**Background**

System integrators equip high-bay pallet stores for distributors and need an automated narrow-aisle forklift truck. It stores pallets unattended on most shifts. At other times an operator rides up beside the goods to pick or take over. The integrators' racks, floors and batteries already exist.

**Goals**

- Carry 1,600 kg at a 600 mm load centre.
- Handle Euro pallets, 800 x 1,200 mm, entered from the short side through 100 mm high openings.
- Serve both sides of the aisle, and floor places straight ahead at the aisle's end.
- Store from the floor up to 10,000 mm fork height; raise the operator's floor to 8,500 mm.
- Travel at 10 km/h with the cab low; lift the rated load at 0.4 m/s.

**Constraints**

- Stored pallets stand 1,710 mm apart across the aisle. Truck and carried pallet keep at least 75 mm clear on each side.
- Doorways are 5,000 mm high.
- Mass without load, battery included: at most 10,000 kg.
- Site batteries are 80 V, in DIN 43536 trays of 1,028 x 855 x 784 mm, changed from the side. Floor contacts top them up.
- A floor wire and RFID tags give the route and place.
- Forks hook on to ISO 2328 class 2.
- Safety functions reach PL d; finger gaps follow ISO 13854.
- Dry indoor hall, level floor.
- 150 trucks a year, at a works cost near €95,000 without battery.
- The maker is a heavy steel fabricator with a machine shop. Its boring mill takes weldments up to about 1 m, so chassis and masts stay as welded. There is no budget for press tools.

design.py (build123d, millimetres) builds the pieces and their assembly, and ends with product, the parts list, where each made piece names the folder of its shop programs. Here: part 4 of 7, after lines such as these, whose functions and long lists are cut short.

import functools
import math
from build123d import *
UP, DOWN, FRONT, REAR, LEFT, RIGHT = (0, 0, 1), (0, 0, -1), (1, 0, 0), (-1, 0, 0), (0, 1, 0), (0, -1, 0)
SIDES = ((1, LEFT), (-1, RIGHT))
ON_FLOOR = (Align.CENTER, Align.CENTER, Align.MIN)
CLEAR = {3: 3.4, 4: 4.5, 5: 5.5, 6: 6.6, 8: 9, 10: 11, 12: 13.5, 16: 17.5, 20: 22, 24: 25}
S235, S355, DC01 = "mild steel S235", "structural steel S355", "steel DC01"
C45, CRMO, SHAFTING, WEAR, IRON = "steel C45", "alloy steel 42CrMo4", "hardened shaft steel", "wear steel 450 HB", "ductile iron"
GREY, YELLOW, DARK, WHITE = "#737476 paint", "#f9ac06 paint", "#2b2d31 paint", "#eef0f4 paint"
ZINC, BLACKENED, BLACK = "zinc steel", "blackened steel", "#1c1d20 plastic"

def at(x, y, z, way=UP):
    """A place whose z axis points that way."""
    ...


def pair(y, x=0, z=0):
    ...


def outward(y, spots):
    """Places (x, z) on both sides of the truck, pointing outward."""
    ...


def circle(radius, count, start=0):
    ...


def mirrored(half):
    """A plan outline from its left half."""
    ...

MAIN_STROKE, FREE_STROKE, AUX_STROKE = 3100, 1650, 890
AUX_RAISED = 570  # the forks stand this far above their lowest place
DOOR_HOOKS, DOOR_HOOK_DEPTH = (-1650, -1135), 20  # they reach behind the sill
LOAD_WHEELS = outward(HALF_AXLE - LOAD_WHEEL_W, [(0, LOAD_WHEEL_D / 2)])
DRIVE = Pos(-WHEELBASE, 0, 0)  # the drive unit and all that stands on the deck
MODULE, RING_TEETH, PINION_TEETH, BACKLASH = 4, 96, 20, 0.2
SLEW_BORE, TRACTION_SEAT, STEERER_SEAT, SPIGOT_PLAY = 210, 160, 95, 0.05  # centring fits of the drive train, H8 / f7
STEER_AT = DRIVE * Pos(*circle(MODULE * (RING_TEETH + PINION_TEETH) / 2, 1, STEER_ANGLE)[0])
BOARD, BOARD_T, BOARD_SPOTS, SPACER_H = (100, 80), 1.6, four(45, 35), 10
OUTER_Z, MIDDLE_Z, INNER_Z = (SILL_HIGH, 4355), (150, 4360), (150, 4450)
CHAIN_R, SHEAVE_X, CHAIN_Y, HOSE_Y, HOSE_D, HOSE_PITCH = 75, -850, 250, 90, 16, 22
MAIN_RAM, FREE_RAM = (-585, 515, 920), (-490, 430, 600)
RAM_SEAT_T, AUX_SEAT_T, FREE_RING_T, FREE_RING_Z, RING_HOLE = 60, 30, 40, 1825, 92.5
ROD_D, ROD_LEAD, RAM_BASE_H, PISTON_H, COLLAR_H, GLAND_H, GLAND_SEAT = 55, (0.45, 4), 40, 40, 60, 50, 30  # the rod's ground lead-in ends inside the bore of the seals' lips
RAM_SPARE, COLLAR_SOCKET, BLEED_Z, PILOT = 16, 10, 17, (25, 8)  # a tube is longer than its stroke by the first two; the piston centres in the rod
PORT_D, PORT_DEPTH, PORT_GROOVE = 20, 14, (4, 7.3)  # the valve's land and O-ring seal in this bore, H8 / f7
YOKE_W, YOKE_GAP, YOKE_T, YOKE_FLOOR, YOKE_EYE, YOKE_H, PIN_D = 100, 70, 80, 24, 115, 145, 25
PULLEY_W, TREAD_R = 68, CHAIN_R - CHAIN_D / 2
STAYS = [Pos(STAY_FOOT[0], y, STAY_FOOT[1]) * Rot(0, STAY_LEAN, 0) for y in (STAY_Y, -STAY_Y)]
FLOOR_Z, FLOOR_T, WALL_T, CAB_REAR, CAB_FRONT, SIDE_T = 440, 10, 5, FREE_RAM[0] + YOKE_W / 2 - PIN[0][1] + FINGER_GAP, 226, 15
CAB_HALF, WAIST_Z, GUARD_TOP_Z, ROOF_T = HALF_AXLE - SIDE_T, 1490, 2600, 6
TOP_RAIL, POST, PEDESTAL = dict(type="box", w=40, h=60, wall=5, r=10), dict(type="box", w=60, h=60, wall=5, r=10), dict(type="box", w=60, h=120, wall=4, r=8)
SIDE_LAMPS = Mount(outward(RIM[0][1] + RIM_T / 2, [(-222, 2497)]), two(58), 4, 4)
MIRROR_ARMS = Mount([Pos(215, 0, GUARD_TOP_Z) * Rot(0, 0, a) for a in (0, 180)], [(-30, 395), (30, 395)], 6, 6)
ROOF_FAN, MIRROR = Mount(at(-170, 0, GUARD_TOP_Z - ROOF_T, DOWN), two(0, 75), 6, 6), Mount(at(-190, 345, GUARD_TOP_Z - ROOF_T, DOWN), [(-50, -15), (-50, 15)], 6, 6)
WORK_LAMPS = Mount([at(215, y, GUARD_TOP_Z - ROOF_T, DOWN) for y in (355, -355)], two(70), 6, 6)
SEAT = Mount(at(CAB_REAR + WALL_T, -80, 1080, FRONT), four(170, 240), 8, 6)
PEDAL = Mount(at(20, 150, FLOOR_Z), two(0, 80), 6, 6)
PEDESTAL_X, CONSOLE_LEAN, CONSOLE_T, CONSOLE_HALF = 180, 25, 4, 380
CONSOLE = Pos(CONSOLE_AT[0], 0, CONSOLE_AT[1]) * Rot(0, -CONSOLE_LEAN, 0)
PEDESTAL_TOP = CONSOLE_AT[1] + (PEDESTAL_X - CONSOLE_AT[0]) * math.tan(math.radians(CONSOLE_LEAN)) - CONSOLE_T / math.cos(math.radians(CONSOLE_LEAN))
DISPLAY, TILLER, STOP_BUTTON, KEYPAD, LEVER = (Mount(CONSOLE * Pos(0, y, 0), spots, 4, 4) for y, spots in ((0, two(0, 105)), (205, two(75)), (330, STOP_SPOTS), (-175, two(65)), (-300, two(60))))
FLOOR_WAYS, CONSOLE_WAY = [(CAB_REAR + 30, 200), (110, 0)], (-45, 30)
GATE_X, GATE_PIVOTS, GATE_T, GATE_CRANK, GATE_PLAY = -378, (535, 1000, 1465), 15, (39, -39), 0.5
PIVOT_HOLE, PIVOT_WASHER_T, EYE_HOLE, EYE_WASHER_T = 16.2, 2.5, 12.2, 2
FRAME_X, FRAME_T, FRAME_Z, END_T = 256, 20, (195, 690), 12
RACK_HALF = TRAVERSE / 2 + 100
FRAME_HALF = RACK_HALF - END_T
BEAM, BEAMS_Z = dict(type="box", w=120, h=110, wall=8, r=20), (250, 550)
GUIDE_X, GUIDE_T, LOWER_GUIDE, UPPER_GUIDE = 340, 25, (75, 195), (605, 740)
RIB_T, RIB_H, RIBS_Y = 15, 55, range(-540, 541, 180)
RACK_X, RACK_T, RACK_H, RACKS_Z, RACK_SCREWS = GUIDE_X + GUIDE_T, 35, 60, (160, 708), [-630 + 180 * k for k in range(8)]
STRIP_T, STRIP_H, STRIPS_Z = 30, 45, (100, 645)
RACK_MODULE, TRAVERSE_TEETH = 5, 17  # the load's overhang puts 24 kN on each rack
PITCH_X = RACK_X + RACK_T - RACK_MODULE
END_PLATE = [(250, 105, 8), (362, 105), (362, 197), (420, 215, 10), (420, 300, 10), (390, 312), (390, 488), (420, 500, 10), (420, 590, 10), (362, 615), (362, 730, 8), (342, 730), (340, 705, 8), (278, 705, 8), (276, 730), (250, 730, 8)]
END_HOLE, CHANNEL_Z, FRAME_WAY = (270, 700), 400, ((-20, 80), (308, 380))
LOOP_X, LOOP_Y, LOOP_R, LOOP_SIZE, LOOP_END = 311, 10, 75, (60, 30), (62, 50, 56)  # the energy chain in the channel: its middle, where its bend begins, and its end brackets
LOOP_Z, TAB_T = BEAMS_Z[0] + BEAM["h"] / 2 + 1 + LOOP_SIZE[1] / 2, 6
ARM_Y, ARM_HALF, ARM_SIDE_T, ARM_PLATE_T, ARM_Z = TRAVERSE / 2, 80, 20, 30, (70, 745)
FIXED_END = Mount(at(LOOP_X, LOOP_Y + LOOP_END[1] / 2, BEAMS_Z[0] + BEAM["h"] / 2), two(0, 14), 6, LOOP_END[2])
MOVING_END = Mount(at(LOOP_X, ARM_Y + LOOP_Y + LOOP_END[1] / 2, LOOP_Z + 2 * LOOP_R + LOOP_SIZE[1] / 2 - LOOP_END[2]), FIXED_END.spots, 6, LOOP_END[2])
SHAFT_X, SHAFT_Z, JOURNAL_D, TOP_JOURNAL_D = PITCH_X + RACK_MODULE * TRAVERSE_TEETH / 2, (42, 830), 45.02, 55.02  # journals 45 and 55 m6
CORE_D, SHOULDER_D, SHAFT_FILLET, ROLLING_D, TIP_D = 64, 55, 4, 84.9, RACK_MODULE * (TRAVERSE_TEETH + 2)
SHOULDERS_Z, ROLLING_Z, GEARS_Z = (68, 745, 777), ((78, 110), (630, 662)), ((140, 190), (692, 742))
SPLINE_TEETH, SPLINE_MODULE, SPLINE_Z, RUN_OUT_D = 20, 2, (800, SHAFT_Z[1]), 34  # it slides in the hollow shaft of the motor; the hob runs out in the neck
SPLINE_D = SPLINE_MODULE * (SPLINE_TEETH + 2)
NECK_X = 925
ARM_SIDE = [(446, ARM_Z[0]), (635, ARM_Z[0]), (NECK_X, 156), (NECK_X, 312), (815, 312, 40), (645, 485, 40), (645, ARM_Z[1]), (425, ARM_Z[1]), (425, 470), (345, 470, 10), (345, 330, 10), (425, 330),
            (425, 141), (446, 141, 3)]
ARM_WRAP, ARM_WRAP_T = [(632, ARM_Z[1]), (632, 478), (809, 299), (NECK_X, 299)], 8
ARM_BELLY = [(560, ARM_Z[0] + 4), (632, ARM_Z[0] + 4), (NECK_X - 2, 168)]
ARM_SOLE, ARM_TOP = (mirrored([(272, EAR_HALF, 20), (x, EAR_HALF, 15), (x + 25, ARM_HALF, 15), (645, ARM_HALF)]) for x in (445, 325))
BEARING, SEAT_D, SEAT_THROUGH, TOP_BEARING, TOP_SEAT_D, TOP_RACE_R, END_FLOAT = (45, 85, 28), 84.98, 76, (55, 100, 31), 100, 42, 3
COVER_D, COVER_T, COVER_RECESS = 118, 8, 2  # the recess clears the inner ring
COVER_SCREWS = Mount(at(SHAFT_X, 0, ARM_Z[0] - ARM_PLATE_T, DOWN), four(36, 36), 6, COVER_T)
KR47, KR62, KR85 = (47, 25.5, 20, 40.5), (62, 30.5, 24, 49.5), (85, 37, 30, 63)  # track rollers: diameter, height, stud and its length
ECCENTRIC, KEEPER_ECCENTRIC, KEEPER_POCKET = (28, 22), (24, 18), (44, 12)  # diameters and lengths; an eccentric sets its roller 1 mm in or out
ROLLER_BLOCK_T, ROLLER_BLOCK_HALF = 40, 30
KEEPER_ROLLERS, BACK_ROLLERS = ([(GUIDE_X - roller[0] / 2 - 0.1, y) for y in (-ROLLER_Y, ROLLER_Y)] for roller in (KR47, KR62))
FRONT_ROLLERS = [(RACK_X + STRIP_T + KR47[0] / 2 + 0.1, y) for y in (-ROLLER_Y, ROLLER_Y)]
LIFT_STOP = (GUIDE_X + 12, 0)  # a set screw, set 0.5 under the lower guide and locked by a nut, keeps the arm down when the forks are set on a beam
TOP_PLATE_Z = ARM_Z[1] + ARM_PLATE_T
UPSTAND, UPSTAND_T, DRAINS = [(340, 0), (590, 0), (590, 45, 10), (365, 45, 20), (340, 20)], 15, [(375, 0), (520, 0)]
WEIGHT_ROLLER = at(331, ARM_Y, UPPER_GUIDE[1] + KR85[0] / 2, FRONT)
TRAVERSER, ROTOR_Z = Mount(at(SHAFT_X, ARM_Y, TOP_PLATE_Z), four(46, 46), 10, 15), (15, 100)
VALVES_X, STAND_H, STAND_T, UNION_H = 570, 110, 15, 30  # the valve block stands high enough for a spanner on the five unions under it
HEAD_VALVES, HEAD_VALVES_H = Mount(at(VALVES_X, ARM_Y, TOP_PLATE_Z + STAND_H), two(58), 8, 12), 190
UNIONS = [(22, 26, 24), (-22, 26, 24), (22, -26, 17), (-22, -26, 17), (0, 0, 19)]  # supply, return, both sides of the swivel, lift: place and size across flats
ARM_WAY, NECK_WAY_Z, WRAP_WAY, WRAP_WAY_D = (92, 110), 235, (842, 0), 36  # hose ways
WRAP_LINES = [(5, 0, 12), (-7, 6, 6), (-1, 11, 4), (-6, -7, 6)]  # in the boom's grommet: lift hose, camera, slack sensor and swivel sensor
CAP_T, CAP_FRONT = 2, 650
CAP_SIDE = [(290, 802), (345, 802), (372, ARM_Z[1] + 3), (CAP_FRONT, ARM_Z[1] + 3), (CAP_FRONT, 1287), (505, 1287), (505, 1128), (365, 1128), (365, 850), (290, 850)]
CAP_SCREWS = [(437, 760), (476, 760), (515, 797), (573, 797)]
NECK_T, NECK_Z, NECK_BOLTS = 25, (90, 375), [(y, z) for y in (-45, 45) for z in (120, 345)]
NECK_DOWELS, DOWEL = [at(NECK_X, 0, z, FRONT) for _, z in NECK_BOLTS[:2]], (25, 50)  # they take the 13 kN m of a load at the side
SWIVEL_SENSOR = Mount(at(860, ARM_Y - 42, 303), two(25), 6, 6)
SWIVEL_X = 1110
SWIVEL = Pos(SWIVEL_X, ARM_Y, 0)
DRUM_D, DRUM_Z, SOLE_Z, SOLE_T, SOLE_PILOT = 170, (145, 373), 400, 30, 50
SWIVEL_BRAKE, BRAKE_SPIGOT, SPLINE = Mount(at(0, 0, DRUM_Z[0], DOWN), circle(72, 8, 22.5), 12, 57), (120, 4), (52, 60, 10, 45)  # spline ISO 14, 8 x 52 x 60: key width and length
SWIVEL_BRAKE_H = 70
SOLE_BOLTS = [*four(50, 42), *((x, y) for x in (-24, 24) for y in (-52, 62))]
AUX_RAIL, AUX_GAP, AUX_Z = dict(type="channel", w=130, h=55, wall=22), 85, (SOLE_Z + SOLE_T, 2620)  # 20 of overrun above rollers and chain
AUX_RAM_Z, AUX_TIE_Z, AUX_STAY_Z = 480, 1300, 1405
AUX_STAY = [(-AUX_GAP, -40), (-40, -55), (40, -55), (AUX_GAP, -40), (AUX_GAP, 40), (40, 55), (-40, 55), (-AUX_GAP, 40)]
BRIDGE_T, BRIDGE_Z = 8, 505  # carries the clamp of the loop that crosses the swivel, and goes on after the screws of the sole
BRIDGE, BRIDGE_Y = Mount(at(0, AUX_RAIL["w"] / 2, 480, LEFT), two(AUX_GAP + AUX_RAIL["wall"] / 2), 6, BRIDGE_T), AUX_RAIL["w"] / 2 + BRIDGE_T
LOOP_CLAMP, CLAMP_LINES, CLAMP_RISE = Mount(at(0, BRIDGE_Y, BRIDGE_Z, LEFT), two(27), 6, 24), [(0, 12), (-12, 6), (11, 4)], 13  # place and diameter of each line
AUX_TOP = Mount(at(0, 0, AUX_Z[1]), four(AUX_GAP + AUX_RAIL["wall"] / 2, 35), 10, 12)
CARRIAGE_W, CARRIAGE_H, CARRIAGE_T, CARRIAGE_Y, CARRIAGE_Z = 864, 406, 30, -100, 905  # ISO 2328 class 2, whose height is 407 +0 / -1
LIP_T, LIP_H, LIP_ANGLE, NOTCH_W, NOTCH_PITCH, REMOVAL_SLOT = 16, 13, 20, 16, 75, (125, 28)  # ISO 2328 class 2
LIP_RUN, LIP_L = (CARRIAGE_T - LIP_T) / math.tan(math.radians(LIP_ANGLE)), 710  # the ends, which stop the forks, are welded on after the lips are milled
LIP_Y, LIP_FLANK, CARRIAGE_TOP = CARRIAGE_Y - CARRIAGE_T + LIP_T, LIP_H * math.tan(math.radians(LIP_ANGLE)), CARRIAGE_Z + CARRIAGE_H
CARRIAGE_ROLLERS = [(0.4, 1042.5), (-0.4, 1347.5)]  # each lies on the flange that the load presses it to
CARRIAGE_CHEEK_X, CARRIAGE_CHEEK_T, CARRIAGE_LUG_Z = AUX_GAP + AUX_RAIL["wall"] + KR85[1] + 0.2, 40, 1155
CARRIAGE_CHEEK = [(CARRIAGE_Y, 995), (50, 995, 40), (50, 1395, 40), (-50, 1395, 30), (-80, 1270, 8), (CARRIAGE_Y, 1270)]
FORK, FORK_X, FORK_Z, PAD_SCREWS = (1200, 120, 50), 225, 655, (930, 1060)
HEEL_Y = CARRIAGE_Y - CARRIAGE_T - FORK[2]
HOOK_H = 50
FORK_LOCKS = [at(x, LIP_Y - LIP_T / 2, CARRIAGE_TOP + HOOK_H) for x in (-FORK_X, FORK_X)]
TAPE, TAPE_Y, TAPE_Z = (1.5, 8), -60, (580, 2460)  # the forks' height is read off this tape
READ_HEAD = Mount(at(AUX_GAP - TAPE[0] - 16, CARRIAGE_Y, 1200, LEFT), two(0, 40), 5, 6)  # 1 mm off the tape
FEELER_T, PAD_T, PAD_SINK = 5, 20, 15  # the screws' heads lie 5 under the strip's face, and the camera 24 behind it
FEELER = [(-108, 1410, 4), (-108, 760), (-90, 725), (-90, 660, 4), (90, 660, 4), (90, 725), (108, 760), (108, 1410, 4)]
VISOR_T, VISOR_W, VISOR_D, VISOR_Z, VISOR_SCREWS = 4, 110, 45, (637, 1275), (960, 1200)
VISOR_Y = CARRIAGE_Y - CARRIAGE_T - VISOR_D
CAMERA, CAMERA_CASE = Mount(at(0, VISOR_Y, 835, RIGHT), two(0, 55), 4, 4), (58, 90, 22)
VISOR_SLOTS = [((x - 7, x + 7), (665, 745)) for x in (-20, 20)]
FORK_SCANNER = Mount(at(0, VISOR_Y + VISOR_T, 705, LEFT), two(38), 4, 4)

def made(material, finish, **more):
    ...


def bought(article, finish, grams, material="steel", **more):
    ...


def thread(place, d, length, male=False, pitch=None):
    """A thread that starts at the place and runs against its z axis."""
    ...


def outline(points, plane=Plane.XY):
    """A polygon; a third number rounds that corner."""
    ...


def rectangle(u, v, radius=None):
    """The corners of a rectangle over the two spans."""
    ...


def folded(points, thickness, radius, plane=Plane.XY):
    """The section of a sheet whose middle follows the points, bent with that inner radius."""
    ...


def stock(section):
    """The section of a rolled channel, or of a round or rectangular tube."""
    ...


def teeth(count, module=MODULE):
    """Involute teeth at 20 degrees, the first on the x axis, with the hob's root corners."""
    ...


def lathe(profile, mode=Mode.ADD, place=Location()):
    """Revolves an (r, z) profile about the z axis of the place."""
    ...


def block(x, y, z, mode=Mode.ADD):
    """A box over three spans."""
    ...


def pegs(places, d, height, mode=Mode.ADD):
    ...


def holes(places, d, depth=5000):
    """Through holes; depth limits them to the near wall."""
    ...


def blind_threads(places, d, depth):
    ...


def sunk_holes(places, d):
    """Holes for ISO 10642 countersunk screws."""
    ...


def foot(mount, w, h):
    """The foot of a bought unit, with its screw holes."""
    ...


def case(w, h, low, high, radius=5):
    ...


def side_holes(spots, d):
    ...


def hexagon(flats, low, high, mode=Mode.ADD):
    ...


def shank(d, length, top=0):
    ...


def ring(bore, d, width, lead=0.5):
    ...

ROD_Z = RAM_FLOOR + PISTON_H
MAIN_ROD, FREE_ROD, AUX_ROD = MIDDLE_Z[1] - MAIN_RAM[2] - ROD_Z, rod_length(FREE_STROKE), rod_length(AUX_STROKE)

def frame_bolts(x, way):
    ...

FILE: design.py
@bought("LED strip lamp 24 V 3 W", "#dfe3e8 plastic", 50, "PC")
def make_side_lamp():
    with BuildPart() as part:
        foot(SIDE_LAMPS, 130, 22)
        case(102, 20, 4, 10, 8)
    return part.part


@made(S355, GREY)
def make_guard_roof():
    plane = Plane.XY.offset(GUARD_TOP_Z - ROOF_T)
    with BuildPart() as part:
        extrude(outline(mirrored([(CAB_REAR, 446), (251, 446, 18), (353, 344, 18)]), plane), ROOF_T)
        for y in range(-280, 281, 140):
            extrude(outline(rectangle((-50, 270), (y - 45, y + 45), 25), plane), ROOF_T, mode=Mode.SUBTRACT)
        holes(MIRROR_ARMS.holes[:2] + [Pos(h.position.X, -h.position.Y) for h in MIRROR_ARMS.holes[:2]], 6)
        holes([*ROOF_FAN.holes, *MIRROR.holes, *WORK_LAMPS.holes], 6)
    return part.part


@made(S235, "#b9bbbe paint")
def make_mirror_arm():
    knee, tip = (490, 3), (610, -168)
    leg = Plane((0, *knee), x_dir=FRONT, z_dir=(0, knee[1] - tip[1], tip[0] - knee[0]))
    with BuildPart() as part:
        extrude(folded([(375, 3), knee, tip], 6, 8, Plane.YZ), 60, both=True)
        extrude(outline([(-38, 45, 10), (38, 45, 10), (18, 170, 10), (-18, 170, 10)], leg), 10, both=True, mode=Mode.SUBTRACT)
        for side in (-1, 1):
            extrude(outline([(side * 60, 30), (side * 70, 30), (side * 70, 220), (side * 32, 220)], leg), 10, both=True, mode=Mode.SUBTRACT)
        holes(MIRROR_ARMS.spots, CLEAR[6])
    return part.part


@bought("cab fan with lamp, 24 V 20 W", BLACK, 700, "ABS")
def make_roof_fan():
    with BuildPart() as part:
        foot(ROOF_FAN, 130, 170)
        lathe([(0, 6), (60, 6), (60, 175, 55), (0, 175)])
    return part.part


@bought("LED work lamp 24 V 9 W on a stem", BLACK, 450, "aluminium")
def make_work_lamp():
    with BuildPart() as part:
        foot(WORK_LAMPS, 156, 30)
        pegs([Pos(0, 0, 6)], 20, 120)
        lathe([(0, -40), (26, -40, 14), (34, 35), (37, 35), (37, 48), (32, 48), (32, 45), (0, 45)], place=Pos(0, 0, 145) * Rot(0, 55, 0))
    return part.part


@bought("wide-angle mirror on a ball arm", "#c9ccd1 plastic", 600, "ABS")
def make_mirror():
    with BuildPart() as part:
        foot(MIRROR, 120, 50)
        pegs([Pos(0, 0, 6)], 16, 130)
        with Locations(Pos(20, 0, 170) * Rot(0, 30, 0)):
            Box(40, 170, 120)
        fillet(part.edges().filter_by(lambda e: abs(e.length - 40) < 0.01 and e.center().Z > 80), 25)
    return part.part


@bought("folding operator's seat with backrest, upholstered on a steel frame", BLACK, 14000)
def make_seat():
    with BuildPart() as part:
        foot(SEAT, 380, 520)
        extrude(outline(rectangle((-145, 145), (-60, 330), 50), Plane.XY.offset(6)), 60)
        extrude(outline(rectangle((-145, 145), (6, 380), 45), Plane.XZ.offset(120)), 70)
    return part.part


@bought("presence pedal, two channels", BLACK, 900, "PA6")
def make_pedal():
    with BuildPart() as part:
        foot(PEDAL, 110, 190)
        extrude(outline([(-50, 6), (50, 6), (50, 28, 6), (-50, 14, 4)], Plane.XZ), 62, both=True)
    return part.part


@made(S235, DARK)
def make_pedestal():
    with BuildPart() as part:
        extrude(stock(PEDESTAL), PEDESTAL_TOP - FLOOR_Z + 40)
        split(bisect_by=Plane(Pos(0, 0, PEDESTAL_TOP - FLOOR_Z) * Rot(0, -CONSOLE_LEAN, 0)), keep=Keep.BOTTOM)
    return part.part


@made(DC01, DARK)
def make_console():
    z = -CONSOLE_T / 2
    with BuildPart() as part:
        extrude(folded([(-100, -60), (-100, z), (100, z), (100, -60)], CONSOLE_T, 4, Plane.XZ), CONSOLE_HALF, both=True)
        for mount in (DISPLAY, TILLER, STOP_BUTTON, KEYPAD, LEVER):
            place = CONSOLE.inverse() * mount.places[0]
            holes([place * Pos(*spot) for spot in mount.spots], mount.thread)
            holes([place if mount is STOP_BUTTON else place * Pos(*CONSOLE_WAY)], 28, 10)
    return part.part


@bought("colour display 24 V with six soft keys, CAN", BLACK, 900, "PC")
def make_display():
    with BuildPart() as part:
        foot(DISPLAY, 160, 226)
        case(156, 190, 4, 35, 14)
        block((-45, 65), (-75, 75), (33, 35), Mode.SUBTRACT)
        pegs([Pos(-61, y, 35) for y in range(-60, 61, 24)], 14, 2)
    return part.part


@bought("steering tiller with hand-sensing knob and two-channel encoder, 24 V, CAN", BLACK, 900, "PA6")
def make_tiller():
    """With the lever it is a two-hand control: while the pedal is pressed, nothing lifts or travels unless both are held."""
    with BuildPart() as part:
        foot(TILLER, 166, 130)
        lathe([(0, 4), (64, 4), (64, 36, 10), (0, 40)])
        lathe([(0, 30), (9, 30), (9, 55), (19, 65, 6), (19, 72), (20, 72), (20, 82), (19, 82), (19, 98, 14), (0, 98)], place=Pos(0, 42))
    return part.part


@bought("emergency stop button, two break contacts", "#d0201a plastic", 150, "PC")
def make_stop_button():
    with BuildPart() as part:
        foot(STOP_BUTTON, 86, 50)
        lathe([(0, 4), (22, 4), (22, 12), (12, 14), (12, 32), (20, 36), (20, 48, 6), (0, 50)])
    return part.part


@bought("access keypad 24 V, twelve keys", BLACK, 250, "PC")
def make_keypad():
    with BuildPart() as part:
        foot(KEYPAD, 146, 100)
        case(110, 96, 4, 18, 8)
        with Locations((0, 0, 18)), GridLocations(24, 28, 4, 3):
            Box(18, 22, 3, align=ON_FLOOR)
    return part.part


@bought("travel and lift handle with hand sensing, 24 V, CAN", BLACK, 700, "PA6")
def make_lever():
    with BuildPart() as part:
        foot(LEVER, 136, 100)
        lathe([(0, 4), (46, 4), (40, 35, 12), (16, 45), (22, 135, 18), (0, 138)])
    return part.part


# ================================================================ traverse frame


@made(S355, YELLOW)
def make_frame_back():
    with BuildPart() as part:
        extrude(outline(rectangle((-FRAME_HALF, FRAME_HALF), FRAME_Z), Plane.YZ.offset(FRAME_X)), FRAME_T)
        holes(frame_bolts(FRAME_X, FRONT), 16)
        extrude(outline(rectangle(*FRAME_WAY, 15), Plane.YZ.offset(FRAME_X)), FRAME_T, mode=Mode.SUBTRACT)
    return part.part


@made(S355, YELLOW)
def make_frame_beam():
    with BuildPart() as part:
        extrude(Plane.XZ * stock(BEAM), FRAME_HALF, both=True)
        holes([Pos(-FRAME_X - FRAME_T - BEAM["w"] / 2, 0, -BEAMS_Z[0]) * hole for hole in FIXED_END.holes], 6, 20)
    return part.part


def guide_rail(span, rack_z):
    with BuildPart() as part:
        block((GUIDE_X, RACK_X), (-FRAME_HALF, FRAME_HALF), span)
        sunk_holes([at(GUIDE_X, y, rack_z, REAR) for y in RACK_SCREWS], 10)
    return part.part


@made(WEAR, "steel")
def make_lower_guide():
    return guide_rail(LOWER_GUIDE, RACKS_Z[0])


@made(WEAR, "steel")
def make_upper_guide():
    return guide_rail(UPPER_GUIDE, RACKS_Z[1])


@made(S355, YELLOW)
def make_guide_rib():
    with BuildPart() as part:
        block((FRAME_X + FRAME_T, GUIDE_X), (-RIB_T / 2, RIB_T / 2), (0, RIB_H))
    return part.part


@made(WEAR, "steel")
def make_running_strip():
    with BuildPart() as part:
        Box(STRIP_T, 2 * RACK_HALF, STRIP_H)
    return part.part


RACK_GAPS = 2 * int((RACK_HALF - 10) / (math.pi * RACK_MODULE)) + 1


@made(C45, "steel")
def make_rack():
    """Along x, with its pitch line on y = 0."""
    half, root = (math.pi * RACK_MODULE / 2 + BACKLASH) / 2, 1.25 * RACK_MODULE
    flank = root * math.tan(math.radians(20))
    gap = [(flank - half, -root), (half - flank, -root), (half + flank, root), (-half - flank, root)]
    with BuildPart() as part:
        block((-RACK_HALF, RACK_HALF), (RACK_MODULE - RACK_T, RACK_MODULE), (-RACK_H / 2, RACK_H / 2))
        with BuildSketch():
            with GridLocations(math.pi * RACK_MODULE, 0, RACK_GAPS, 1):
                Polygon(*gap, align=None)
        extrude(amount=RACK_H, both=True, mode=Mode.SUBTRACT)
        blind_threads([at(x, RACK_MODULE - RACK_T, 0, RIGHT) for x in RACK_SCREWS], 10, 13)
    return part.part


def end_plate():
    with BuildPart() as part:
        extrude(outline(END_PLATE, Plane.XZ), END_T / 2, both=True)
        side_holes([END_HOLE], 13)
    return part.part


@made(S355, YELLOW)
def make_left_end_plate():
    return end_plate()


@made(S355, YELLOW)
def make_right_end_plate():
    return end_plate()


@made("rubber NBR", "black rubber")
def make_buffer():
    with BuildPart() as part:
        case(36, 100, 0, FRAME_HALF - ARM_Y - ARM_HALF, 8)
    return part.part


@bought("energy chain 60 x 30, R 75, 0.9 m: end bracket with two elbow unions and a plug", "#c4c6c8 paint", 900)
def make_loop_end():
    with BuildPart() as part:
        foot(FIXED_END, *LOOP_END[:2])
    return part.part


# ================================================================ side arm


@made(S355, YELLOW)
def make_arm_side():
    with BuildPart() as part:
        extrude(outline(ARM_SIDE, Plane.XZ), ARM_SIDE_T / 2, both=True)
        side_holes([(464, 135), (486, 135)], 13)
    return part.part


@made(S355, YELLOW)
def make_arm_wrap():
    with BuildPart() as part:
        extrude(folded(ARM_WRAP, ARM_WRAP_T, 16, Plane.XZ), ARM_HALF - ARM_SIDE_T, both=True)
        holes([Pos(0, -ARM_Y) * hole for hole in SWIVEL_SENSOR.holes], 6, 10)
        holes([Pos(*WRAP_WAY, ARM_WRAP[-1][1])], WRAP_WAY_D, 10)
    return part.part


@bought("split clamping grommet 36 x 8, four ways, with strain relief", "black rubber", 25, "rubber EPDM")
def make_boom_grommet():
    r, t = WRAP_WAY_D / 2, ARM_WRAP_T / 2
    with BuildPart() as part:
        lathe([(0, -t - 4), (r - 1, -t - 4), (r + 0.8, -t), (r, -t), (r, t), (r + 4, t), (r + 4, t + 3), (r - 2, t + 14), (0, t + 14)])
        for x, y, d in WRAP_LINES:
            holes([(x, y)], d)
    return part.part


@made(S355, YELLOW)
def make_arm_belly():
    with BuildPart() as part:
        extrude(folded(ARM_BELLY, ARM_WRAP_T, 16, Plane.XZ), ARM_HALF - ARM_SIDE_T, both=True)
    return part.part


@made(S355, YELLOW)
def make_loop_tab():
    place = Pos(0, -ARM_Y) * MOVING_END.places[0]
    with BuildPart() as part:
        extrude(outline(rectangle((LOOP_X - LOOP_END[0] / 2, 386), (LOOP_Y, ARM_HALF - ARM_SIDE_T)), Plane.XY.offset(place.position.Z)), -TAB_T)
        holes([place * Pos(*spot) for spot in MOVING_END.spots], 6)
    return part.part


@made(S355, YELLOW, threads=[thread(Pos(*LIFT_STOP, ARM_Z[0]), 12, ARM_PLATE_T)])
def make_arm_sole():
    with BuildPart() as part:
        extrude(outline(ARM_SOLE, Plane.XY.offset(ARM_Z[0])), -ARM_PLATE_T)
        with Locations(*COVER_SCREWS.places):
            CounterBoreHole(SEAT_THROUGH / 2, SEAT_D / 2, BEARING[2])
        holes(DRAINS, 7)
        with Locations(*[at(*spot, ARM_Z[0] - ARM_PLATE_T, DOWN) for spot in KEEPER_ROLLERS + FRONT_ROLLERS]):
            CounterBoreHole(KEEPER_ECCENTRIC[0] / 2, KEEPER_POCKET[0] / 2, KEEPER_POCKET[1])
        holes([LIFT_STOP], 12)
        blind_threads(COVER_SCREWS.holes, 6, 15)
    return part.part


@made(S355, ZINC)
def make_bearing_cover():
    with BuildPart() as part:
        pegs([Location()], COVER_D, COVER_T)
        pegs([Location()], SEAT_THROUGH, COVER_RECESS, Mode.SUBTRACT)
        sunk_holes([Pos(*spot, COVER_SCREWS.foot) for spot in COVER_SCREWS.spots], 6)
    return part.part


@made(S355, YELLOW)
def make_arm_top():
    x, plane = WEIGHT_ROLLER.position.X, Plane.XY.offset(ARM_Z[1])
    with BuildPart() as part:
        extrude(outline(ARM_TOP, plane), ARM_PLATE_T)
        for u, half in (((x - 100, x + 20), ROLLER_BLOCK_HALF), ((x, x + KR85[1] + 4), KR85[0] / 2 + 2)):
            extrude(outline(rectangle(u, (-half, half), 3), plane), ARM_PLATE_T, mode=Mode.SUBTRACT)
        holes([(SHAFT_X, 0)], TOP_SEAT_D)
        holes(BACK_ROLLERS, ECCENTRIC[0])
        holes([Pos(0, -ARM_Y) * hole for hole in TRAVERSER.holes], TRAVERSER.thread)
        with BuildSketch(plane), Locations((VALVES_X, 0)):
            RectangleRounded(*ARM_WAY, 8)
        extrude(amount=ARM_PLATE_T, mode=Mode.SUBTRACT)
        blind_threads(outward(ARM_HALF, CAP_SCREWS[:2]), 6, 12)
    return part.part


@made(S355, YELLOW)
def make_valve_stand():
    with BuildPart() as part:
        block((-STAND_T / 2, STAND_T / 2), (-50, 50), (0, STAND_H))
        blind_threads([Pos(0, 0, STAND_H)], HEAD_VALVES.thread, 22)
    return part.part


@made(S355, YELLOW)
def make_upstand():
    with BuildPart() as part:
        extrude(outline(UPSTAND, Plane.XZ), UPSTAND_T / 2, both=True)
        side_holes([(x, z - TOP_PLATE_Z) for x, z in CAP_SCREWS[2:]], 6)
    return part.part


@made(S355, YELLOW)
def make_roller_block():
    """The weight roller's stud goes into its slot from below."""
    (x, _, z), half, r = WEIGHT_ROLLER.position, ROLLER_BLOCK_HALF, KR85[2] / 2
    plane = Plane.YZ.offset(x)
    with BuildPart() as part:
        extrude(outline([(-half, ARM_Z[1]), (half, ARM_Z[1]), (half, z + 35, 15), (-half, z + 35, 15)], plane), -ROLLER_BLOCK_T)
        extrude(outline(rectangle((-r - 1, r + 1), (z - 100, z + r), r), plane), -ROLLER_BLOCK_T, mode=Mode.SUBTRACT)
    return part.part


@made(S355, YELLOW)
def make_neck_flange():
    with BuildPart() as part:
        extrude(outline(rectangle((-ARM_HALF, ARM_HALF), NECK_Z, 10), Plane.YZ.offset(NECK_X)), NECK_T)
        holes([at(NECK_X, y, z, REAR) for y, z in NECK_BOLTS], CLEAR[20])
        holes(NECK_DOWELS, DOWEL[0])
        holes([at(NECK_X, 0, NECK_WAY_Z, REAR)], 60)
    return part.part


@made(DC01, YELLOW)
def make_arm_cap_side():
    with BuildPart() as part:
        extrude(outline(CAP_SIDE, Plane.XZ), CAP_T / 2, both=True)
        side_holes(CAP_SCREWS, CLEAR[6])
    return part.part


@made(DC01, YELLOW)
def make_arm_cap_front():
    with BuildPart() as part:
        extrude(outline(rectangle((-ARM_HALF, ARM_HALF), (CAP_SIDE[3][1], CAP_SIDE[4][1])), Plane.YZ.offset(CAP_FRONT)), -CAP_T)
    return part.part


@made(DC01, YELLOW)
def make_arm_cap_roof():
    (_, top), (step_x, _), (_, step_z), (rear, _), (_, low) = CAP_SIDE[4:9]
    t = CAP_T / 2
    with BuildPart() as part:
        extrude(folded([(CAP_FRONT - CAP_T, top - t), (step_x + t, top - t), (step_x + t, step_z - t), (rear + t, step_z - t), (rear + t, low - t), (CAP_SIDE[0][0], low - t)], CAP_T, CAP_T, Plane.XZ), ARM_HALF, both=True)
    return part.part


def shaft_profile():
    """Journals, core, four collars and the splined end."""
    journal, seat, shoulder, core, neck, spline = (d / 2 for d in (JOURNAL_D, TOP_JOURNAL_D, SHOULDER_D, CORE_D, RUN_OUT_D, SPLINE_D))
    collars = sorted([*((*span, ROLLING_D / 2) for span in ROLLING_Z), *((*span, TIP_D / 2) for span in GEARS_Z)])
    middle = [p for low, high, r in collars for p in ((core, low, SHAFT_FILLET), (r - 1, low), (r, low + 1), (r, high - 1), (r - 1, high), (core, high, SHAFT_FILLET))]
    (low, high), (under, over, step) = SHAFT_Z, SHOULDERS_Z
    return [(0, low), (journal - 1, low), (journal, low + 1), (journal, under), (shoulder, under), (shoulder, collars[0][0]), *middle[1:-1],
            (core, collars[-1][1]), (core, over), (seat, over), (seat, step - 1), (seat - 1, step), (neck, step), (neck, SPLINE_Z[0]),
            (spline, SPLINE_Z[0]), (spline, high - 1), (spline - 1, high), (0, high)]


@made(CRMO, "steel")
def make_torsion_shaft():
    """One piece with both pinions, so that the racks take the overhang of a load at the side: 90 MPa in its core.
    The collar beside each pinion has the pitch diameter, and rolls on the running strip."""
    with BuildPart() as part:
        lathe(shaft_profile())
        for (low, high), gear in (*((span, (TRAVERSE_TEETH, RACK_MODULE)) for span in GEARS_Z), (SPLINE_Z, (SPLINE_TEETH, SPLINE_MODULE))):
            with BuildSketch(Plane.XY.offset(low)):
                Circle(TIP_D)
                add(teeth(*gear), mode=Mode.SUBTRACT)
            extrude(amount=high - low, mode=Mode.SUBTRACT)
    return part.part


SHAFT_BEARING, TOP_SHAFT_BEARING = (f"sealed spherical roller bearing {name}, greased for life" for name in ("BS2-2209-2RS, 45 x 85 x 28", "BS2-2211-2RS, 55 x 100 x 31"))


@bought(SHAFT_BEARING, "steel", 240)
def make_shaft_bearing_inner():
    return ring(BEARING[0], 59.9, BEARING[2])


@bought(SHAFT_BEARING, "steel", 420)
def make_shaft_bearing_outer():
    return ring(60, *BEARING[1:])


@bought(TOP_SHAFT_BEARING, "steel", 370)
def make_top_bearing_inner():
    with BuildPart() as part:
        add(ring(*TOP_BEARING))
        with Locations((0, 0, TOP_BEARING[2] / 2)):
            Sphere(TOP_RACE_R - 0.05, mode=Mode.INTERSECT)
    return part.part


@bought(TOP_SHAFT_BEARING, "steel", 630)
def make_top_bearing_outer():
    """It floats in its seat, and the rollers in its spherical race lead it."""
    with BuildPart() as part:
        add(ring(TOP_BEARING[0], TOP_BEARING[1] - 0.02, TOP_BEARING[2]))
        with Locations((0, 0, TOP_BEARING[2] / 2)):
            Sphere(TOP_RACE_R, mode=Mode.SUBTRACT)
    return part.part


def track_roller(d, height, stud_d, stud_length, eccentric=None):
    # Its outer ring turns, and is drawn as one solid with the stud
    with BuildPart() as part:
        lathe([(0, 0), (0.88 * stud_d, 0), (0.88 * stud_d, 1.5), (d / 2, 1.5, 1), (d / 2, height, 1), (0, height)])
        hexagon(stud_d / 2, height - 7, height, Mode.SUBTRACT)
        shank(stud_d, stud_length)
        if eccentric:
            pegs([at(0, 0, 0, DOWN)], eccentric[0] - 0.04, eccentric[1])
    return part.part


@bought("stud track roller NUKRE 47, M20 x 1.5, with an eccentric that sets its play", "steel", 400, threads=[thread(Pos(0, 0, 22.5 - KR47[3]), KR47[2], 22.5, True, 1.5)])
def make_keeper_roller():
    return track_roller(*KR47, KEEPER_ECCENTRIC)


@bought("stud track roller NUKRE 62, M24 x 1.5, with an eccentric that sets its play", "steel", 820, threads=[thread(Pos(0, 0, 25 - KR62[3]), KR62[2], 25, True, 1.5)])
def make_back_roller():
    return track_roller(*KR62, ECCENTRIC)


@bought("stud track roller KR 85, M30 x 1.5", "steel", 1800, threads=[thread(Pos(0, 0, 32 - KR85[3]), KR85[2], 32, True, 1.5)])
def make_track_roller():
    return track_roller(*KR85)


@bought("thin nut M30 x 1.5", ZINC, 110, threads=[thread(Pos(0, 0, 15), 30, 15, pitch=1.5)])
def make_roller_nut():
    with BuildPart() as part:
        hexagon(46, 0, 15)
        Hole(15)
    return part.part


TRAVERSE_MOTOR = "orbital hydraulic motor 100 cm3, 210 bar, hollow shaft with involute spline, module 2 and 20 teeth, with holding valve and absolute multi-turn encoder"


@bought(TRAVERSE_MOTOR, DARK, 8000, "cast iron")
def make_traverse_motor():
    with BuildPart() as part:
        foot(TRAVERSER, 116, 116)
        lathe([(0, 15), (46, 15), (46, 110), (50, 114), (50, 190), (30, 200), (30, 250), (0, 250)])
        lathe(rectangle((0, 35.05), ROTOR_Z), Mode.SUBTRACT)
        pegs([Location()], SPLINE_D + 6, ROTOR_Z[0], Mode.SUBTRACT)
        pegs([Location()], TOP_BEARING[1] + 2, END_FLOAT + 2, Mode.SUBTRACT)
    return part.part


@bought(TRAVERSE_MOTOR, "steel", 2200)
def make_traverse_rotor():
    with BuildPart() as part:
        lathe(rectangle((0, 35), (ROTOR_Z[0] + 0.1, ROTOR_Z[1] - 0.1)))
        extrude(teeth(SPLINE_TEETH, SPLINE_MODULE).scale(1.004), SPLINE_Z[1] - TOP_PLATE_Z + END_FLOAT, dir=UP, mode=Mode.SUBTRACT)
    return part.part


@bought("load head valve block 250 bar: a proportional 4/3 section each for traverse, swivel and lift, 210 bar port reliefs on the first two, the swivel's ports open to tank at rest, six 24 V coils", "aluminium", 7500, "aluminium", threads=[thread(Pos(*spot, HEAD_VALVES_H), 3, 8) for spot in BOARD_SPOTS])
def make_head_valves():
    with BuildPart() as part:
        foot(HEAD_VALVES, 134, 100)
        case(80, 100, 12, HEAD_VALVES_H - 10, 3)
        case(*BOARD, HEAD_VALVES_H - 10, HEAD_VALVES_H, 3)
        pegs([at(0, side * 50, z, way) for side, way in SIDES for z in (70, 110, 150)], 36, 26)
        pegs([Pos(*spot, HEAD_VALVES_H - 8) for spot in BOARD_SPOTS], 3, 8, Mode.SUBTRACT)
        for x, y, flats in UNIONS:
            extrude(Pos(x, y) * outline(circle(flats / math.sqrt(3), 6)), -UNION_H)
    return part.part

@bought("optical distance sensor 24 V, 50 to 300 mm", "#eef0f4 plastic", 300, "PC")
def make_swivel_sensor():
    """Sees the foot of the auxiliary mast, and confirms each end of the swivel before the forks enter a rack."""
    with BuildPart() as part:
        foot(SWIVEL_SENSOR, 66, 36)
        case(30, 30, 6, 165)
    return part.part


# ================================================================ swivel, auxiliary mast and forks

SWIVEL_DRIVE = "helical hydraulic rotary actuator 180 degrees, 1500 N m at 210 bar, with thrust and radial bearings, end stops, holding and shuttle valves and absolute angle encoder"
FLANGE_X = NECK_X + NECK_T - SWIVEL_X


def splines(low, high, play=0, mode=Mode.ADD):
    root, tip, width, _ = SPLINE
    pegs([Pos(0, 0, low)], root + play, high - low, mode)
    with Locations((0, 0, low)), PolarLocations(root / 2, 8):
        Box(tip - root + play, width + play, high - low, align=ON_FLOOR, mode=mode)


@bought(SWIVEL_DRIVE, "#2a2b2e paint", 38000, threads=[*(thread(at(FLANGE_X, y, z, REAR), 20, 35) for y, z in NECK_BOLTS), *(thread(hole, 12, 26) for hole in SWIVEL_BRAKE.holes)])
def make_swivel_drum():
    low, high = DRUM_Z
    with BuildPart() as part:
        for z in (NECK_BOLTS[0][1], NECK_BOLTS[1][1]):
            block((FLANGE_X, -40), (-70, 70), (z - 28, z + 28))
        block((FLANGE_X + 20, -60), (-50, 50), (low, 290))
        pegs([Location()], DRUM_D + 4, low, Mode.SUBTRACT)
        lathe([(0, low), (DRUM_D / 2, low, 2), (DRUM_D / 2, high, 3), (0, high)])
        pegs([Pos(0, 0, low)], BRAKE_SPIGOT[0], BRAKE_SPIGOT[1] + 1, Mode.SUBTRACT)
        lathe([(0, low), (32.05, low), (32.05, 169.9), (55.05, 169.9), (55.05, 340.1), (45.05, 340.1), (45.05, high), (0, high)], Mode.SUBTRACT)
        pegs([at(FLANGE_X, y, z, FRONT) for y, z in NECK_BOLTS], 20, 35, Mode.SUBTRACT)
        pegs([Pos(-SWIVEL_X + NECK_T, 0) * dowel for dowel in NECK_DOWELS], DOWEL[0] + 0.02, DOWEL[1] - NECK_T + 2, Mode.SUBTRACT)
        pegs([hole * Pos(0, 0, -26) for hole in SWIVEL_BRAKE.holes], 12, 26, Mode.SUBTRACT)
    return part.part


@bought(SWIVEL_DRIVE, "#2a2b2e paint", 19000, threads=[thread(Pos(*spot, SOLE_Z), 16, SOLE_Z - DRUM_Z[1] - 0.5) for spot in SOLE_BOLTS])
def make_swivel_shaft():
    low, r = DRUM_Z[1] + 0.5, (SOLE_PILOT - SPIGOT_PLAY) / 2
    with BuildPart() as part:
        lathe([(0, DRUM_Z[0]), (32, DRUM_Z[0]), (32, 170), (55, 170), (55, 340), (45, 340), (45, low), (84, low), (84, SOLE_Z), (r, SOLE_Z), (r, SOLE_Z + 7), (r - 1, SOLE_Z + 8), (0, SOLE_Z + 8)])
        holes([Pos(*spot, SOLE_Z) for spot in SOLE_BOLTS], 16, SOLE_Z - DRUM_Z[1])
        splines(DRUM_Z[0] - SPLINE[3], DRUM_Z[0])
    return part.part


HOLDING_BRAKE = "spring-applied multi-disc holding brake 3000 N m, released by oil at 40 to 250 bar, hub ISO 14 8 x 52 x 60"


@bought(HOLDING_BRAKE, "#2a2b2e paint", 7500)
def make_swivel_brake():
    """The drum's shuttle valve opens it only while the swivel is driven."""
    top, r, spigot = DRUM_Z[0], DRUM_D / 2, (BRAKE_SPIGOT[0] - SPIGOT_PLAY) / 2
    low, floor, high = top - SWIVEL_BRAKE_H, top - SPLINE[3] - 2, top + BRAKE_SPIGOT[1]
    with BuildPart() as part:
        lathe([(0, low), (r, low, 3), (r, top, 2), (spigot, top), (spigot, high - 1), (spigot - 1, high), (38, high), (38, top - 7.9), (61.1, top - 7.9), (61.1, floor + 1.9), (38, floor + 1.9), (38, floor), (0, floor)])
        with Locations(*[hole * Pos(0, 0, SWIVEL_BRAKE_H) for hole in SWIVEL_BRAKE.holes]):
            CounterBoreHole(CLEAR[12] / 2, 9.5, SWIVEL_BRAKE_H - SWIVEL_BRAKE.foot)
    return part.part


@bought(HOLDING_BRAKE, "steel", 2400)
def make_swivel_brake_discs():
    low, high = DRUM_Z[0] - SPLINE[3], DRUM_Z[0] - 8
    with BuildPart() as part:
        pegs([Pos(0, 0, low)], 122, high - low)
        splines(low, high, 0.06, Mode.SUBTRACT)
    return part.part


@made(S355, YELLOW)
def make_aux_sole():
    x = AUX_GAP + AUX_RAIL["h"]
    with BuildPart() as part:
        extrude(outline(rectangle((-x, x), (-80, 80)), Plane.XY.offset(SOLE_Z)), SOLE_T)
        holes(SOLE_BOLTS, CLEAR[16])
        holes([(0, 0)], SOLE_PILOT)
    return part.part


@made(S355, YELLOW)
def make_aux_rail():
    with BuildPart() as part:
        extrude(stock(AUX_RAIL), AUX_Z[1] - AUX_Z[0])
        blind_threads([Pos(y, x - AUX_GAP, AUX_Z[1] - AUX_Z[0]) for x, y in AUX_TOP.spots if x > 0], 10, 22)
        for side, way in ((1, FRONT), (-1, REAR)):  # in both flanges, so that it serves left and right
            blind_threads([at(side * AUX_RAIL["w"] / 2, AUX_RAIL["wall"] / 2, BRIDGE.places[0].position.Z - AUX_Z[0], way)], BRIDGE.thread, 15)
    return part.part


@made(S355, YELLOW)
def make_aux_ram_seat():
    with BuildPart() as part:
        extrude(outline(rectangle((-AUX_GAP, AUX_GAP), (-26, 26)), Plane.XY.offset(AUX_RAM_Z)), -AUX_SEAT_T)
        holes([(0, 0)], CLEAR[PORT_D])
    return part.part


@made(S355, YELLOW)
def make_aux_tie():
    with BuildPart() as part:
        extrude(outline([(-AUX_GAP, -40), (-40, -55), (40, -55), (AUX_GAP, -40), (AUX_GAP, 65), (25, 100, 15), (-25, 100, 15), (-AUX_GAP, 65)], Plane.XY.offset(AUX_TIE_Z)), -AUX_SEAT_T)
        holes([(0, 0)], RING_HOLE)
        holes([(0, CHAIN_R)], CLEAR[20])
    return part.part


@made(S355, YELLOW)
def make_aux_stay():
    with BuildPart() as part:
        extrude(outline(AUX_STAY, Plane.XY.offset(AUX_STAY_Z)), -AUX_SEAT_T)
        holes([(0, 0)], RING_HOLE)
    return part.part


@made(S355, YELLOW)
def make_aux_bridge():
    half, low = AUX_GAP + AUX_RAIL["wall"], BRIDGE.places[0].position.Z
    with BuildPart() as part:
        extrude(outline(rectangle((-half, half), (low - 15, BRIDGE_Z + 15), 8), Plane.XZ.offset(-BRIDGE_Y)), BRIDGE_T)
        holes(BRIDGE.holes, CLEAR[BRIDGE.thread])
        holes(LOOP_CLAMP.holes, LOOP_CLAMP.thread)
    return part.part


@bought("split line clamp for 12, 6 and 4 mm, PP", BLACK, 35, "PP")
def make_loop_clamp():
    with BuildPart() as part:
        foot(LOOP_CLAMP, 70, 26)
        for x, d in CLAMP_LINES:
            side_holes([(x, CLAMP_RISE)], d)
    return part.part


@made(S355, YELLOW)
def make_aux_top():
    with BuildPart() as part:
        foot(AUX_TOP, 2 * (AUX_GAP + AUX_RAIL["h"]), AUX_RAIL["w"])
    return part.part


@made(S355, YELLOW)
def make_aux_apron():
    with BuildPart() as part:
        extrude(outline(rectangle((-140, 140), (AUX_Z[0], 495)), Plane.XZ.offset(AUX_RAIL["w"] / 2)), 10)
    return part.part


@bought("absolute magnetic tape 8 x 1.5, self-adhesive", BLACK, 80)
def make_height_tape():
    with BuildPart() as part:
        block((AUX_GAP - TAPE[0], AUX_GAP), (TAPE_Y - TAPE[1] / 2, TAPE_Y + TAPE[1] / 2), TAPE_Z)
    return part.part


@bought("absolute read head for magnetic tape, 24 V, two channels, CAN", DARK, 200, "aluminium")
def make_read_head():
    with BuildPart() as part:
        foot(READ_HEAD, 30, 100)
        case(30, 60, READ_HEAD.foot, TAPE_Y + TAPE[1] / 2 - CARRIAGE_Y, 2)
    return part.part


def carriage_blank():
    """The plate with its latch notches and the slot for taking a fork off."""
    plane = Plane.XZ.offset(-CARRIAGE_Y)
    with BuildPart() as part:
        extrude(outline(rectangle((-LIP_L / 2, LIP_L / 2), (CARRIAGE_Z, CARRIAGE_TOP)), plane), CARRIAGE_T)
        extrude(outline(rectangle((-35, 35), (960, 1070), 25), plane), CARRIAGE_T, mode=Mode.SUBTRACT)
        with BuildSketch(plane):
            with Locations((0, CARRIAGE_TOP)), GridLocations(NOTCH_PITCH, 0, 9, 1):
                RectangleRounded(NOTCH_W, 2 * LIP_H, 2)
            with Locations((0, CARRIAGE_Z)):
                RectangleRounded(REMOVAL_SLOT[0], 2 * REMOVAL_SLOT[1], 2)
        extrude(amount=CARRIAGE_T, mode=Mode.SUBTRACT)
    return part.part


@made(S355, YELLOW)
def make_carriage_plate():
    with BuildPart() as part:
        add(carriage_blank())
        for edge, root in ((CARRIAGE_TOP, CARRIAGE_TOP - LIP_RUN), (CARRIAGE_Z, CARRIAGE_Z + LIP_RUN)):  # the lips' flanks
            extrude(outline([(LIP_Y, edge), (CARRIAGE_Y, root), (CARRIAGE_Y, edge)], Plane.YZ), CARRIAGE_W, both=True, mode=Mode.SUBTRACT)
        side_holes([(x, z) for x in (-VISOR_W / 2 - 18, VISOR_W / 2 + 18) for z in VISOR_SCREWS], 6)
        blind_threads(READ_HEAD.holes, 5, 10)
    return part.part


@made(S355, YELLOW)
def make_carriage_end():
    inner, outer, z = LIP_L / 2, CARRIAGE_W / 2, CARRIAGE_H / 2
    with BuildPart() as part:
        extrude(outline([(inner, -z), (outer, -z, 8), (outer, z, 8), (inner, z)], Plane.XZ), CARRIAGE_T / 2, both=True)
    return part.part


@made(S355, YELLOW)
def make_carriage_cheek():
    with BuildPart() as part:
        extrude(outline(CARRIAGE_CHEEK, Plane.YZ), CARRIAGE_CHEEK_T / 2, both=True)
        holes([at(0, y, z, FRONT) for y, z in CARRIAGE_ROLLERS], KR85[2])
    return part.part


@bought("fork 1200 x 120 x 50 with ISO 2328 class 2 hooks, long drop 300, 800 kg at 625 mm, boron steel, with tapped shank", "#86888a paint", 72000,
        threads=[*(thread(at(0, HEEL_Y, z, RIGHT), 10, 25) for z in PAD_SCREWS), thread(Pos(-FORK_X, 0) * FORK_LOCKS[1], 12, HOOK_H)])
def make_fork():
    length, width, t = FORK
    back, top, low, tip, rear = HEEL_Y + t, CARRIAGE_TOP, CARRIAGE_Z, HEEL_Y - length, CARRIAGE_Y + 8
    throat, nose = LIP_Y + 0.5, LIP_H - 0.5
    upper = [(rear, top + HOOK_H), (rear, top - nose), (throat + LIP_FLANK * nose / LIP_H, top - nose), (throat, top), (back, top)]
    lower = [(back, low - 2), (throat, low - 2), (throat + LIP_FLANK * (nose + 2) / LIP_H, low + nose), (rear, low + nose), (rear, low - 35), (back, low - HOOK_H)]
    side = [(tip, FORK_Z), (HEEL_Y, FORK_Z, 20), (HEEL_Y, top + HOOK_H), *upper, *lower, (back, FORK_Z - t, 60), (tip + 600, FORK_Z - t), (tip, FORK_Z - 12)]
    with BuildPart() as part:
        extrude(outline(side, Plane.YZ), width / 2, both=True)
        chamfer(part.edges().filter_by(Axis.Z).group_by(Axis.Y)[0], 10)
        pegs([at(0, HEEL_Y, z, LEFT) for z in PAD_SCREWS], 10, 25, Mode.SUBTRACT)
        holes([Pos(-FORK_X, 0) * FORK_LOCKS[1]], 12, HOOK_H + 1)  # the latch screw's tip enters a notch
    return part.part


@made("aluminium 5052-H32", WHITE)
def make_feeler_plate():
    with BuildPart() as part:
        extrude(outline([(x, z + 20 * (z < 700), *r) for x, z, *r in FEELER], Plane.XZ), FEELER_T / 2, both=True)
        side_holes([(0, z) for z in PAD_SCREWS], CLEAR[10])
        for u, v in (((-94, -64), (1160, 1235)), ((-78, -60), (695, 745)), ((60, 78), (695, 745))):
            extrude(outline(rectangle(u, v, 4), Plane.XZ), FEELER_T, both=True, mode=Mode.SUBTRACT)
        side_holes([(-95, 1060), (95, 1060)], 13)
    return part.part


@bought("pallet contact strip 24 V, two channels", "#23262d plastic", 900, "PA6")
def make_contact_strip():
    with BuildPart() as part:
        extrude(outline(rectangle((-42, 42), (FORK_Z + 25, 1168), 4), Plane.XZ), PAD_T)
        with Locations(*[at(0, -PAD_T, z, RIGHT) for z in PAD_SCREWS]):
            CounterBoreHole(CLEAR[10] / 2, 9, PAD_SINK)
    return part.part


@made(DC01, "#85868c paint")
def make_visor():
    x, back, front = (VISOR_W - VISOR_T) / 2, CARRIAGE_Y - CARRIAGE_T - VISOR_T / 2, VISOR_Y + VISOR_T / 2
    with BuildPart() as part:
        extrude(folded([(-x - 32, back), (-x, back), (-x, front), (x, front), (x, back), (x + 32, back)], VISOR_T, VISOR_T, Plane.XY.offset(VISOR_Z[0])), VISOR_Z[1] - VISOR_Z[0])
        side_holes([(x, z) for x in (-VISOR_W / 2 - 18, VISOR_W / 2 + 18) for z in VISOR_SCREWS], CLEAR[6])
        holes([*CAMERA.holes, *FORK_SCANNER.holes], 4, 10)
        (w, h, _), z = CAMERA_CASE, CAMERA.places[0].position.Z
        for u, v in (((-w / 2 - 1, w / 2 + 1), (z - h / 2 - 1, z + h / 2 + 1)), *VISOR_SLOTS):
            extrude(outline(rectangle(u, v, 5), Plane.XZ.offset(-VISOR_Y)), -VISOR_T, mode=Mode.SUBTRACT)
    return part.part


@bought("3D pallet camera 24 V, Ethernet, for flush mounting", "#27324a plastic", 600, "PC")
def make_camera():
    with BuildPart() as part:
        foot(CAMERA, 66, 126)
        case(*CAMERA_CASE[:2], -CAMERA_CASE[2], 0)
        pegs([Pos(0, y, CAMERA.foot) for y in (-24, 0, 24)], 20, 2)
    return part.part


@bought("fork tip laser scanner 24 V", "#25262a plastic", 250, "PC")
def make_fork_scanner():
    with BuildPart() as part:
        foot(FORK_SCANNER, 90, 60)
        block((-28, 28), (-20, 20), (4, 36))
        block((-28, 28), (20, 74), (20, 36))
        pegs([at(0, 72, 8, LEFT)], 62, 42)
    return part.part


# ================================================================ assembly

HERE, OWN, BACK, OUT = [Location()], "along its own z", "against its own z", "from its own side"
PIECES, COPIES, BODIES, JOINS = {}, {}, {"chassis": []}, []


class Stage:
    """A sub-assembly with its own frame: built aside, then brought to its parent from one way, or along a list of moves. Without a way it is built in place."""

    def __init__(self, name, body=None, parent=None, way=None, travel=0, frame=Location()):
        self.name, self.body, self.parent, self.way, self.travel = name, body or parent.body, parent, way, travel
        self.frame = parent.frame * frame if parent else frame
        self.steps = parent.steps if parent and not way else []
        self.copies, self.arrival = [], {"put": ["@" + name]}

    def add(self, step):
        if self.way and not self.steps:
            self.parent.add({"group": self.name, "steps": self.steps})
            self.arrival.update({"path": self.way} if isinstance(self.way, list) else {"from": direction(self.frame, self.way), "travel": self.travel})
            self.parent.add(self.arrival)
        self.steps.append(step)

    def take(self, copy):
        self.copies.append(copy)
        if self.parent:
            self.parent.take(copy)


def direction(frame, way):
    return [round(v, 5) + 0.0 for v in (frame * Pos(*way)).position - frame.position]


def touching(one, other):
    return all(a - 0.3 <= d and c - 0.3 <= b for a, b, c, d in zip(one.min, one.max, other.min, other.max))


def fit(piece, stages, places=HERE, way=UP, body=None, unit=False, travel=None, path=None, aside=None, **joins):
    """Copies of a piece at the places, in each of the stages. body: one name, or one for each copy;
    unit: it comes as one with the piece before; path: its way out, y counted outward; aside: copies that are moved away meanwhile;
    joins: the pieces that it is welded, pressed or glued to."""
    shape, copies, names = piece(), [], COPIES.setdefault(piece.name, {})
    PIECES[piece.name] = piece.entry
    for stage in stages if isinstance(stages, list) else [stages]:
        for place in places:
            frame = stage.frame * place
            name, copy = f"{piece.name}-{len(names) + 1}", frame * shape
            box, members = copy.bounding_box(optimal=False), BODIES.setdefault((body[len(copies)] if isinstance(body, list) else body) or stage.body, [])
            side = LEFT if box.center().Y > stage.frame.position.Y else RIGHT
            line = direction(*{OWN: (frame, UP), BACK: (frame, DOWN), OUT: (Location(), side)}.get(way, (stage.frame, way)))
            if unit:
                stage.steps[-1]["put"].append(name)
            elif path:
                stage.add({"put": [name], "path": [(x, y * side[1], z) for x, y, z in path], **({"aside": aside} if aside else {})})
            else:
                stage.add({"put": [name], "from": line, "travel": travel or round(sum(abs(a * b) for a, b in zip(line, box.size)) + 5)})
            JOINS.extend([name, mate, how] for how, mates in joins.items() for other in mates for mate, room in COPIES[other.name].items() if mate in members and touching(box, room))
            names[name] = box
            stage.take(name)
            members.append(name)
            copies.append(copy)
    return copies


def cable(d, finish, *way, bend=None):
    """way: names of bodies, each followed by the corners on that body; a Location is a terminal, left along its z axis."""
    bend, corners = bend or 3.2 * d, []
    for item in way:
        if isinstance(item, str):
            body = item
        elif isinstance(item, Location):
            corners += [(body, (item * Pos(0, 0, z)).position) for z in ((bend, 0) if corners else (0, bend))]
        else:
            corners.append((body, Vector(item)))
    legs = [b - a for (_, a), (_, b) in zip(corners, corners[1:])]
    wanted = [0, *(bend * math.tan(math.radians(u.get_angle(v)) / 2) for u, v in zip(legs, legs[1:])), 0]
    share = [min(1, leg.length / (a + b + 1e-9)) for leg, a, b in zip(legs, wanted, wanted[1:])]
    through = [(*corners[0], legs[0])]
    for k, (body, corner) in enumerate(corners[1:-1], 1):
        for sign, leg in ((-1, legs[k - 1]), (1, legs[k])):
            point = corner + leg.normalized() * sign * wanted[k] * min(share[k - 1:k + 1])
            if (point - through[-1][1]).length > 1 and (point - corners[-1][1]).length > 1:
                through.append((body, point, leg))
    through.append((*corners[-1], legs[-1]))
    return {"d": d, "finish": finish, "through": [[body, [round(v, 1) for v in point], [round(v, 3) for v in leg.normalized()]] for body, point, leg in through]}


def lug(mount, size, count, k, copy=0):
    """Where the ring terminal on a unit's power stud points."""
    return mount.places[copy] * at((k - (count - 1) / 2) * (size[0] - 50) / count, 15 - size[1] / 2, size[2] - 7, RIGHT)


def plug(mount, size, count=1, k=0, copy=0):
    return mount.places[copy] * Pos((k - (count - 1) / 2) * (size[0] - 44) / count, size[1] / 2 - 22, size[2])


def heads(*mounts):
    return [head for mount in mounts for head in mount.heads]


def lifted(z, spots=((0, 0),), way=UP):
    return [at(x, y, z, way) for x, y in spots]


if __name__ == "__main__":
    truck = Stage("truck", "chassis")
    wheels = [Stage(f"{side} load wheel", f"{side} wheel", truck, UP, 260, place) for side, place in zip(("left", "right"), LOAD_WHEELS)]
    drive = Stage("drive unit", "steering head", truck, DOWN, 560, DRIVE)
    steerer = Stage("steering drive", "chassis", truck, UP, 150, STEER_AT)
    mast = Stage("fixed mast", "chassis", truck, UP, 1550)
    middle = Stage("middle stage", "middle stage", truck, UP, 4250)
    inner = Stage("inner stage", "inner stage", middle, DOWN, 4400)
    cab = Stage("cab", "cab", truck, UP, 4350)
    frame = Stage("traverse frame", "cab", truck, FRONT, 100)
    arm = Stage("side arm", "side arm", frame, FRONT, 180, Pos(0, ARM_Y))
    head = Stage("load head", "side arm", frame, frame=arm.frame)
    shaft = Stage("torsion shaft", "traverse shaft", arm, frame=Pos(SHAFT_X, 0) * Rot(0, 0, 180 + math.degrees(math.remainder(ARM_Y, math.pi * RACK_MODULE) / (SHAFT_X - PITCH_X))))
    shaft_end = Stage("shaft end", shaft.body, frame, frame=shaft.frame)
    cap = Stage("arm cap", None, head, UP, 560)
    aux = Stage("auxiliary mast", "auxiliary mast", truck, UP, 60, SWIVEL)
    carriage = Stage("fork carriage", "carriage", aux, UP, 1700)
    forks = [Stage(f"{side} fork", None, carriage, [(-x, 0, 0), (0, 0, LIP_H + 0.5), (0, -80, 0)], frame=Pos(x, 0)) for side, x in (("rear", -FORK_X), ("front", FORK_X))]
    visor = Stage("sensor visor", None, carriage, RIGHT, 80)
    doors = [Stage(f"{side} door", None, truck, [(0, 0, DOOR_HOOK_DEPTH + 4), (0, y, 0)]) for side, y in (("left", 80), ("right", -80))]
    stays = [Stage(f"{side} stay", None, truck, REAR, 100, place) for side, place in zip(("left", "right"), STAYS)]
    cowl = Stage("cowl", None, truck, REAR, 80)

    main_rams = [Stage(f"{side} main ram", None, mast, UP, 3200, place) for side, place in zip(("left", "right"), pair(MAIN_RAM[1], MAIN_RAM[0], MAIN_RAM[2]))]
    free_rams = [Stage(f"{side} free-lift ram", None, inner, UP, 1350, place) for side, place in zip(("left", "right"), pair(FREE_RAM[1], FREE_RAM[0], FREE_RAM[2]))]
    aux_ram = Stage("auxiliary ram", None, aux, UP, 2150, Pos(0, 0, AUX_RAM_Z))
    rams, strokes = [*main_rams, *free_rams, aux_ram], [MAIN_STROKE] * 2 + [FREE_STROKE] * 2 + [AUX_STROKE]
    plunger_bodies = ["middle stage", "middle stage", "left free plunger", "right free plunger", "auxiliary plunger"]
    plungers = [Stage(f"{ram.name} plunger", body, ram, UP, stroke + 100, Pos(0, 0, ROD_Z + (ram is aux_ram) * AUX_RAISED / 2)) for ram, body, stroke in zip(rams, plunger_bodies, strokes)]
    tube_ends = [Pos(0, 0, RAM_BASE_H + stroke + RAM_SPARE) for stroke in strokes]
    collars = [Stage(f"{ram.name} collar", None, ram, UP, 20, end * Rot(0, 0, turn)) for ram, end, turn in zip(rams, tube_ends, (90, -90, 180, 180, 0))]
    ports = [Stage(f"{ram.name} valve", None, ram.parent, UP, seat + 50, ram.parent.frame.inverse() * ram.frame * at(0, 0, -seat, DOWN)) for ram, seat in zip(rams, [RAM_SEAT_T] * 4 + [AUX_SEAT_T])]
    glands = [Stage(f"{ram.name} gland", None, ram, UP, 400, end * Pos(0, 0, COLLAR_H - GLAND_SEAT)) for ram, end in zip(rams, tube_ends)]
    rod_ends = [plunger.frame * Pos(0, 0, length) for plunger, length in zip(plungers[2:], (FREE_ROD, FREE_ROD, AUX_ROD))]
    crown_spots = [(SHEAVE_X, y) for y in (CHAIN_Y, -CHAIN_Y, HOSE_Y, -HOSE_Y)]
    blocks = [*(Stage(f"crown block {k + 1}", None, middle, UP, 30, Pos(*spot, MIDDLE_Z[1]) * Rot(180, 0, 90)) for k, spot in enumerate(crown_spots)),
              *(Stage(f"{body} block", body, truck, UP, 60, end) for body, end in zip(plunger_bodies[2:4], rod_ends)),
              Stage("auxiliary block", plunger_bodies[4], aux, UP, 850, SWIVEL.inverse() * rod_ends[2])]
    pulleys = [Stage(f"pulley {k + 1}", f"pulley {k + 1}", block_, LEFT, 130, at(-PULLEY_W / 2, 0, YOKE_EYE, FRONT)) for k, block_ in enumerate(blocks)]

    gate_y, link_y = (CAB_HALF + GATE_T / 2 - k * (PIVOT_WASHER_T + GATE_PLAY + GATE_T) for k in (1, 2))
